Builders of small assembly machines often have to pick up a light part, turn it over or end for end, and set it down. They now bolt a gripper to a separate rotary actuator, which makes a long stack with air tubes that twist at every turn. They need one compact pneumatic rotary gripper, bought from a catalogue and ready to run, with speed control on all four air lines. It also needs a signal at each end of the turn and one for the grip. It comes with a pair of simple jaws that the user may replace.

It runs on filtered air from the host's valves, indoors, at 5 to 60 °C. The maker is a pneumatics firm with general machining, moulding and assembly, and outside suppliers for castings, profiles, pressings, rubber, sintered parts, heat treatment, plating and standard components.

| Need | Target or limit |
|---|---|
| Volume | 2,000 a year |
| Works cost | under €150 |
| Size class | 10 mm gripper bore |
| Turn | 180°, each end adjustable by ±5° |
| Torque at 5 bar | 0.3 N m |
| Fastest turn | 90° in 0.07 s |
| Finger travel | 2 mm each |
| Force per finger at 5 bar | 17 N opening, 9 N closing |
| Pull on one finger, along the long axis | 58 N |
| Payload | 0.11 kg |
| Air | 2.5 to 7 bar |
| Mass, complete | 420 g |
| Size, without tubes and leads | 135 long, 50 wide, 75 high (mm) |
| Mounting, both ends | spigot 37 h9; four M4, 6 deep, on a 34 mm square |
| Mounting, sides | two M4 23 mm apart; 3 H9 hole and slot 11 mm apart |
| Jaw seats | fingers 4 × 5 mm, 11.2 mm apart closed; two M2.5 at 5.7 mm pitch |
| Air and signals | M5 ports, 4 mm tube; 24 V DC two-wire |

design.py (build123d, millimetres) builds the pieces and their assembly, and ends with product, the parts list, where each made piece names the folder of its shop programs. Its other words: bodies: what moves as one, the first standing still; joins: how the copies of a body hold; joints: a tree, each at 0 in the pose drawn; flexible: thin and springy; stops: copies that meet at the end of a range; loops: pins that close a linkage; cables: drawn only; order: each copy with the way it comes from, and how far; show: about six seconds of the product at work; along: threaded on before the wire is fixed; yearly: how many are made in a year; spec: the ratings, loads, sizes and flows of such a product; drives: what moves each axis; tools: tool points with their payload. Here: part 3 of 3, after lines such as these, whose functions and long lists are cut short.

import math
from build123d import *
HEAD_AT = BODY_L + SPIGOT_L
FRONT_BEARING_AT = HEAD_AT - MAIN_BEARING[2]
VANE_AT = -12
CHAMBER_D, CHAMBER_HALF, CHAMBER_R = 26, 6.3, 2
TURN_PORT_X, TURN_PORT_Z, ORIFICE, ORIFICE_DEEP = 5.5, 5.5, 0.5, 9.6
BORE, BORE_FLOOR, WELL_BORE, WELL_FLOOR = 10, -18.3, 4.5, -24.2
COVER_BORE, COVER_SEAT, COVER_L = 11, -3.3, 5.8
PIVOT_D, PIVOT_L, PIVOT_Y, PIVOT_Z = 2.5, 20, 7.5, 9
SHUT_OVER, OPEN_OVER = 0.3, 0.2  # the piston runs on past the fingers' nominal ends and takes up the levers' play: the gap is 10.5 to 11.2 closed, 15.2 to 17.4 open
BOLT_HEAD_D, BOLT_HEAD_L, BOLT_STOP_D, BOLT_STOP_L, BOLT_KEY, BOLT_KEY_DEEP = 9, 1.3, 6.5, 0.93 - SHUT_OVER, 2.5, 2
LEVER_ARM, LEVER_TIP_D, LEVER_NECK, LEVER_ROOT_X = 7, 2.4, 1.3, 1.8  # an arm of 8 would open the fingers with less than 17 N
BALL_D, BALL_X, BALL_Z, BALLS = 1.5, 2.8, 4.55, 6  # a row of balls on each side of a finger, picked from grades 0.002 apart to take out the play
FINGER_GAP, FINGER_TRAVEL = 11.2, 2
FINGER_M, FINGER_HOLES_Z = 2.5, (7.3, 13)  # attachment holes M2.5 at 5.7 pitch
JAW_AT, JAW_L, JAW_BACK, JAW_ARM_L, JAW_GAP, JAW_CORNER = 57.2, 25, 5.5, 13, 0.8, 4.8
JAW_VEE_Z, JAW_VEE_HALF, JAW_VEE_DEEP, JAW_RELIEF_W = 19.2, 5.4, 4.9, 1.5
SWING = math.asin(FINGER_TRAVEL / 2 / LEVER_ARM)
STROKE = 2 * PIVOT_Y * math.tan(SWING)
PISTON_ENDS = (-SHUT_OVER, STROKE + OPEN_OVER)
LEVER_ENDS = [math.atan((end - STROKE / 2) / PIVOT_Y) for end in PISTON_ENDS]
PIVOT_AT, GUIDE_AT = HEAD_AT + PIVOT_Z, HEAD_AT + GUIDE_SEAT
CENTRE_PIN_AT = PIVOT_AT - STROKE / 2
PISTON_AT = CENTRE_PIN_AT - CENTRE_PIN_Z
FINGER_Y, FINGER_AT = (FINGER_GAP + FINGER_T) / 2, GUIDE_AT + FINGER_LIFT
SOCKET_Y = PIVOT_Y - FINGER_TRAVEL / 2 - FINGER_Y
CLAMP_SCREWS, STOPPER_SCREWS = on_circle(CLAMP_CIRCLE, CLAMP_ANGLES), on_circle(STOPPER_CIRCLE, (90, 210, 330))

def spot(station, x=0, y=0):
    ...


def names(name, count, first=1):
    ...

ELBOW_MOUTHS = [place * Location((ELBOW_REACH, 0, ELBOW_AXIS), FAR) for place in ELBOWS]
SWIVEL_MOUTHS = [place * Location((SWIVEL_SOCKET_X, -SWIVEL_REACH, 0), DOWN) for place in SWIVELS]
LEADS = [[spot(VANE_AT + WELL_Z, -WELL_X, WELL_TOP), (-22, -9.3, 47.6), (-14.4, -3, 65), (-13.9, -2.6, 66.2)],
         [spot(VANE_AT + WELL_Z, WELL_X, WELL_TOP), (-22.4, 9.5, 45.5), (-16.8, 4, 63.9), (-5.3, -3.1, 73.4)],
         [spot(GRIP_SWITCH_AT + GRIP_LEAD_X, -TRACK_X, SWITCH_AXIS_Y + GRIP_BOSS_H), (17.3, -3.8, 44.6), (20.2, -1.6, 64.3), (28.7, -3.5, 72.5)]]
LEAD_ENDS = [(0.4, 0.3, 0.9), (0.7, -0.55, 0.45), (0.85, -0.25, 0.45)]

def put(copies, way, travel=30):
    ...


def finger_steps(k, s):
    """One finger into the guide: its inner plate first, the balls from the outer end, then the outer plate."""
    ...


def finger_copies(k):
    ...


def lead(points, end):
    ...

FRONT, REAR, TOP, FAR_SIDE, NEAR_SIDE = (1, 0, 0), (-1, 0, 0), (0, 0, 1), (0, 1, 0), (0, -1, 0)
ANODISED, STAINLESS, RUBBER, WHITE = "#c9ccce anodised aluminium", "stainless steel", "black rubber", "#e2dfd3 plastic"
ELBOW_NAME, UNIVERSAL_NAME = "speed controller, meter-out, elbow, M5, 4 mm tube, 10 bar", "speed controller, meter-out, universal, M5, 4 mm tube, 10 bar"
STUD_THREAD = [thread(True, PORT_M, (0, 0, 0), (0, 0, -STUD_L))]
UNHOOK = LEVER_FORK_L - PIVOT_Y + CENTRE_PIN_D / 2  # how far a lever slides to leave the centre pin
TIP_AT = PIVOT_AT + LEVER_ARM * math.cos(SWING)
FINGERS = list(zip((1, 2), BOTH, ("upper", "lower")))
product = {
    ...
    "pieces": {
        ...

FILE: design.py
        "Rotation switch": {"bought": "solid-state magnetic sensor, 2-wire, 24 V DC 40 mA, in-line lead", "material": "PBT", "finish": WHITE, "grams": 1.5},
        "Marker sleeve": {"bought": "cable marker sleeve 4.2 x 20, PVC", "material": "PVC", "finish": "#dcd8b4 plastic", "grams": 0.14},
        "Port sealing washer": {"bought": "sealing washer M5, 5 x 7.8 x 0.5, stainless with NBR faces", "material": "stainless steel 304", "finish": RUBBER, "grams": 0.08},
        "Elbow controller stud": {"bought": ELBOW_NAME, "material": "brass", "finish": "nickel", "grams": 5.2, "threads": STUD_THREAD},
        "Elbow controller body": {"bought": ELBOW_NAME, "material": "PBT", "finish": WHITE, "grams": 1.5},
        "Elbow controller knob": {"bought": ELBOW_NAME, "material": "PBT", "finish": WHITE, "grams": 0.1},
        "Elbow controller collar": {"bought": ELBOW_NAME, "material": "POM", "finish": WHITE, "grams": 0.2},
        "Universal controller stud": {"bought": UNIVERSAL_NAME, "material": "brass", "finish": "#8d847c nickel", "grams": 6, "threads": STUD_THREAD},
        "Universal controller body": {"bought": UNIVERSAL_NAME, "material": "PBT", "finish": "#d9d6c0 plastic", "grams": 1},
        "Universal controller swivel": {"bought": UNIVERSAL_NAME, "material": "brass", "finish": "#8d847c nickel", "grams": 7.5},
        "Universal controller collar": {"bought": UNIVERSAL_NAME, "material": "POM", "finish": WHITE, "grams": 0.2},
    },
    "bodies": {
        "frame": ["Main body-1"],
        "rotor": ["Head-1", "Rod cover-1", "Rod seal-1", "Cover O-ring-1", "Circlip-1", "Guide-1", *names("Guide dowel", 2), *names("Guide screw", 4), *names("Guide set screw", 2), *names("Pivot pin", 2),
                  *names("Main bearing inner ring", 2), "Stopper lever-1", "Parallel pin-1", *names("Stopper lever screw", 3), "Stopper guide-1", "Lever retainer-1", *names("Retainer screw", 2),
                  "Vane shaft-1", "Vane seal-1", *names("Shaft bearing inner ring", 2), "Magnet lever-1", "Rotation magnet-1", "Threaded insert-1", "Magnet lever set screw-1"],
        "piston": ["Piston-1", "Piston seal-1", "Piston magnet-1", "Piston bolt-1", "Bumper-1", "Centre pin-1"],
        **{f"{side} lever": [f"Finger lever-{k}"] for k, s, side in FINGERS},
        **{f"{side} finger": finger_copies(k) for k, s, side in FINGERS},
    },
    "joins": [
        *[[f"Plug ball-{k}", "Main body-1", "press"] for k in (1, 2)],
        ["Vane seal-1", "Vane shaft-1", "overmould"], ["Barrier seal-1", "Barrier-1", "overmould"],
        *[[pin, "Head-1", "press"] for pin in ["Parallel pin-1", *names("Pivot pin", 2)]],
        ["Centre pin-1", "Piston-1", "press"], ["Bumper-1", "Piston-1", "press"], ["Vane unit dowel-1", "Front vane housing-1", "press"],
        ["Rotation magnet-1", "Magnet lever-1", "snap"], ["Magnet lever-1", "Threaded insert-1", "overmould"],
        *[[copy, "Rear vane housing-1", "snap"] for copy in ["Rear cap-1", *names("Rotation switch holder", 2)]],
        *[[copy, "Rear vane housing-1", "press"] for copy in names("Switch case", 2)],  # only against rattling: the holder keeps it in
        *[[f"Elbow controller {a}-{k}", f"Elbow controller {b}-{k}", "press"] for k in (1, 2) for a, b in (("knob", "stud"), ("collar", "body"))],
        *[[f"Universal controller {a}-{k}", f"Universal controller {b}-{k}", "press"] for k in (1, 2) for a, b in (("swivel", "body"), ("collar", "swivel"))],
    ],
    # Each stop bolt sets its end of the turn between 85 and 95 degrees and is locked by its nut; both stand fixed at 90
    "joints": [
        {"name": "rotate", "type": "hinge", "on": "frame", "moves": "rotor", "at": spot(FRONT_BEARING_AT), "axis": FRONT, "range": [-90, 90]},
        {"name": "grip", "type": "slide", "on": "rotor", "moves": "piston", "at": spot(PISTON_AT), "axis": FRONT, "range": list(PISTON_ENDS)},
        *[{"name": f"{side} lever", "type": "hinge", "on": "rotor", "moves": f"{side} lever", "at": spot(PIVOT_AT, 0, s * PIVOT_Y), "axis": [0, -s, 0], "range": [math.degrees(SWING + end) for end in LEVER_ENDS]} for k, s, side in FINGERS],
        *[{"name": f"{side} finger", "type": "slide", "on": "rotor", "moves": f"{side} finger", "at": spot(GUIDE_AT + BALL_Z, 0, s * FINGER_Y), "axis": [0, 0, s], "range": [FINGER_TRAVEL / 2 + LEVER_ARM * math.sin(end) for end in LEVER_ENDS]} for k, s, side in FINGERS],
    ],
    "loops": [
        *[{"between": [f"{side} lever", "piston"], "type": "slot", "at": spot(CENTRE_PIN_AT), "axis": FAR_SIDE, "along": [math.sin(SWING), 0, s * math.cos(SWING)]} for k, s, side in FINGERS],
        *[{"between": [f"{side} finger", f"{side} lever"], "type": "slot", "at": spot(TIP_AT, 0, s * (FINGER_Y + SOCKET_Y)), "axis": FAR_SIDE, "along": FRONT} for k, s, side in FINGERS],
    ],
    "stops": [
        {"joint": "rotate", "at": -90, "between": ["Stopper lever-1", "Adjustment bolt-1"]},
        {"joint": "rotate", "at": 90, "between": ["Stopper lever-1", "Adjustment bolt-2"]},
        {"joint": "grip", "at": PISTON_ENDS[0], "between": ["Piston bolt-1", "Head-1"]},
        {"joint": "grip", "at": PISTON_ENDS[1], "between": ["Bumper-1", "Rod cover-1"]},
    ],
    # Rated at 5 bar and peak at 7 bar, after friction: the vane gives 0.46 N m in theory, the piston 39 N out and 25 N in.
    # The greased seals drag 0.15 N m (swivel 0.08, lips 0.045, shaft and hub rings 0.025), which leaves 0.31 N m at 5 bar and 0.08 at 2.5 bar.
    "drives": [
        {"joint": "rotate", "by": ["Front vane housing-1", "Vane shaft-1"], "rated": 0.3, "peak": 0.42, "speed": 1280},
        {"joint": "grip", "by": ["Head-1", "Piston-1"], "rated": 23, "peak": 32, "speed": 40},
    ],
    "tools": [{"on": "Jaw-1", "at": spot(JAW_AT + JAW_VEE_Z), "payload_kg": 0.11}],
    # Air: 2.5 to 7 bar from two 5/2 valves of the host machine, by 4 mm tube to the four controllers; its stop circuit vents the supply.
    # 24 V DC, 40 mA at most, from three inputs of the host's controller: lead 1 to the switch for -90 degrees, lead 2 to the switch
    # for +90 degrees, lead 3 to the gripper switch. Each lead has two cores and is cut off above its marker sleeve, where the
    # installer joins it to the host's fused input. None passes a joint.
    "cables": [lead(points, end) for points, end in zip(LEADS, LEAD_ENDS)],
    # Seals, balls and pivots are greased. Thread locker goes on the piston bolt and on the screws of stopper lever, retainer, magnet lever, guide and ball stoppers.
    # The housing screws take thread locker too, and are tightened crosswise to 0.6 N m.
    "order": [
        {"put": ["Main body-1"]},
        put("Plug ball-1", NEAR_SIDE, 8), put("Plug ball-2", FAR_SIDE, 8),
        put("Swivel O-ring-2", FRONT), put("Swivel O-ring-3", FRONT), put("Swivel O-ring-1", REAR),
        put(["Main bearing outer ring-1", "Main bearing inner ring-1"], FRONT), put(["Main bearing outer ring-2", "Main bearing inner ring-2"], REAR),
        {"group": "piston", "steps": [
            {"put": ["Piston-1"]}, put("Piston seal-1", REAR, 10), put("Piston magnet-1", REAR, 10), put("Piston bolt-1", REAR, 12), put("Bumper-1", FRONT)]},
        {"group": "rod cover", "steps": [{"put": ["Rod cover-1"]}, put("Rod seal-1", REAR, 10)]},
        {"group": "piston and cover", "steps": [{"put": ["@piston"]}, put("@rod cover", FRONT), put("Centre pin-1", FAR_SIDE, 10)]},
        {"group": "guide", "steps": [{"put": ["Guide-1"]}, *[step for k, s, side in FINGERS for step in finger_steps(k, s)]]},
        {"group": "cartridge", "steps": [
            {"put": ["Head-1"]}, put("Parallel pin-1", REAR, 10), put(names("Guide dowel", 2), FRONT, 12), put("Cover O-ring-1", FRONT),
            put("@piston and cover", FRONT, 45), put("Circlip-1", FRONT),
            *[step for k, s, side in FINGERS for step in (
                {"put": [f"Finger lever-{k}"], "path": [[UNHOOK * math.sin(SWING), 0, UNHOOK * s * math.cos(SWING)], [20, 0, 0]]}, put(f"Pivot pin-{k}", FAR_SIDE))],
            put("@guide", FRONT, 15), put(names("Guide set screw", 2), FAR_SIDE, 10), put(names("Guide screw", 4), FRONT, 20)]},
        put("@cartridge", FRONT, 35),
        put("Stopper lever-1", REAR), put(names("Stopper lever screw", 3), REAR),
        put("Switch guide-1", REAR, 40),
        {"group": "vane", "steps": [{"put": ["Vane shaft-1"]}, put("Vane seal-1", (0, 0, -1))]},
        {"group": "barrier", "steps": [{"put": ["Barrier-1"]}, put("Barrier seal-1", TOP)]},
        {"group": "front housing", "steps": [
            {"put": ["Front vane housing-1"]}, put("Vane unit dowel-1", FRONT, 20), put(["Shaft bearing outer ring-1", "Shaft bearing inner ring-1"], REAR, 20),
            put("Backup ring-1", REAR, 15), put("Shaft O-ring-1", REAR, 15), put("Housing gasket-1", REAR, 10)]},
        {"group": "vane unit", "steps": [
            {"put": ["Rear vane housing-1"]}, put(["Shaft bearing outer ring-2", "Shaft bearing inner ring-2"], FRONT, 20), put("Backup ring-2", FRONT, 15), put("Shaft O-ring-2", FRONT, 15),
            put("@vane", FRONT), put("@barrier", FRONT), put("@front housing", FRONT), put(names("Housing screw", len(CLAMP_SCREWS)), FRONT),
            put("Stopper guide-1", FRONT, 10), put("Lever retainer-1", TOP, 20), put(names("Retainer screw", 2), TOP)]},
        put("@vane unit", REAR, 15), put(names("Vane unit screw", 4), REAR, 40),
        {"group": "magnet lever", "steps": [{"put": ["Magnet lever-1"]}, put("Threaded insert-1", TOP, 8), put("Rotation magnet-1", FRONT, 10)]},
        put("@magnet lever", REAR, 12), put("Magnet lever set screw-1", TOP, 20), put("Rear cap-1", REAR, 15),

        put(names("Adjustment bolt", 2), TOP), put(names("Lock nut", 2), TOP, 10),
        *[step for k, s, side in FINGERS for step in (put(f"Jaw-{k}", (0, 0, s), 20), put(names("Jaw washer", 2, 2 * k - 1), (0, 0, s), 10), put(names("Jaw screw", 2, 2 * k - 1), (0, 0, s), 15))],
        {"put": ["Gripper switch holder-1"], "path": [[-20, 0, 0], [0, 0, 15]]},
        {"put": ["Gripper switch-1"], "path": [[-5, 0, 0], [0, 0, 15]]}, put("Switch set screw-1", TOP, 12),
        *[step for k in (1, 2) for step in (
            {"group": f"switch {k}", "steps": [{"put": [f"Switch case-{k}"]}, put(f"Rotation switch-{k}", TOP, 25)]}, put(f"@switch {k}", TOP, 32), put(f"Rotation switch holder-{k}", TOP, 15))],
        *[put(f"Marker sleeve-{k}", (Vector(points[2]) - Vector(points[1])).normalized()) for k, points in enumerate(LEADS, 1)],
        put(names("Port sealing washer", 4), TOP, 10),
        *[put([f"Universal controller {part}-{k}" for part in ("stud", "body", "swivel", "collar")], TOP, 35) for k in (1, 2)],
        *[put([f"Elbow controller {part}-{k}" for part in ("stud", "body", "knob", "collar")], TOP, 35) for k in (1, 2)],
    ],
    "show": [
        {"move": {"rotate": -90, "grip": STROKE}, "seconds": 1},
        {"move": {"grip": 0}, "seconds": 0.6},
        {"move": {"rotate": 90}, "seconds": 1.6},
        {"move": {"grip": STROKE}, "seconds": 0.6},
        {"move": {"rotate": 0}, "seconds": 1},
        {"move": {"grip": 0}, "seconds": 0.6},
        {"move": {"grip": STROKE}, "seconds": 0.4},
        {"move": {"grip": 0}, "seconds": 0.4},
    ],
    "spec": {
        "grams": 370,
        "work": [{"drive": "grip", "by": "fluid", "out": "upper finger", "travel": FINGER_TRAVEL, "newtons": 17, "rated": 39}],
        "loads": [{"on": "Finger-1", "newtons": 58, "way": FRONT, "at": spot(FINGER_AT + FINGER_HOLES_Z[0], 0, FINGER_Y)}, *[{"in": copy, "bar": 7} for copy in ("Head-1", "Front vane housing-1", "Rear vane housing-1")]],
        "flows": [{"of": "air", "bar": 7, "in": list((mouth * Pos(0, 0, -2)).position), "out": chamber, "bore": ORIFICE} for mouth, chamber in zip([*ELBOW_MOUTHS, *SWIVEL_MOUTHS], [
            spot(HEAD_AT + COVER_SEAT - 1, 0, BORE / 2 - 1), spot(VANE_AT, -CHAMBER_D / 3), spot(HEAD_AT + BORE_FLOOR + (BOLT_STOP_L + SHUT_OVER) / 2, 0, (BORE + BOLT_STOP_D) / 4), spot(VANE_AT, CHAMBER_D / 3)])],
    },
}
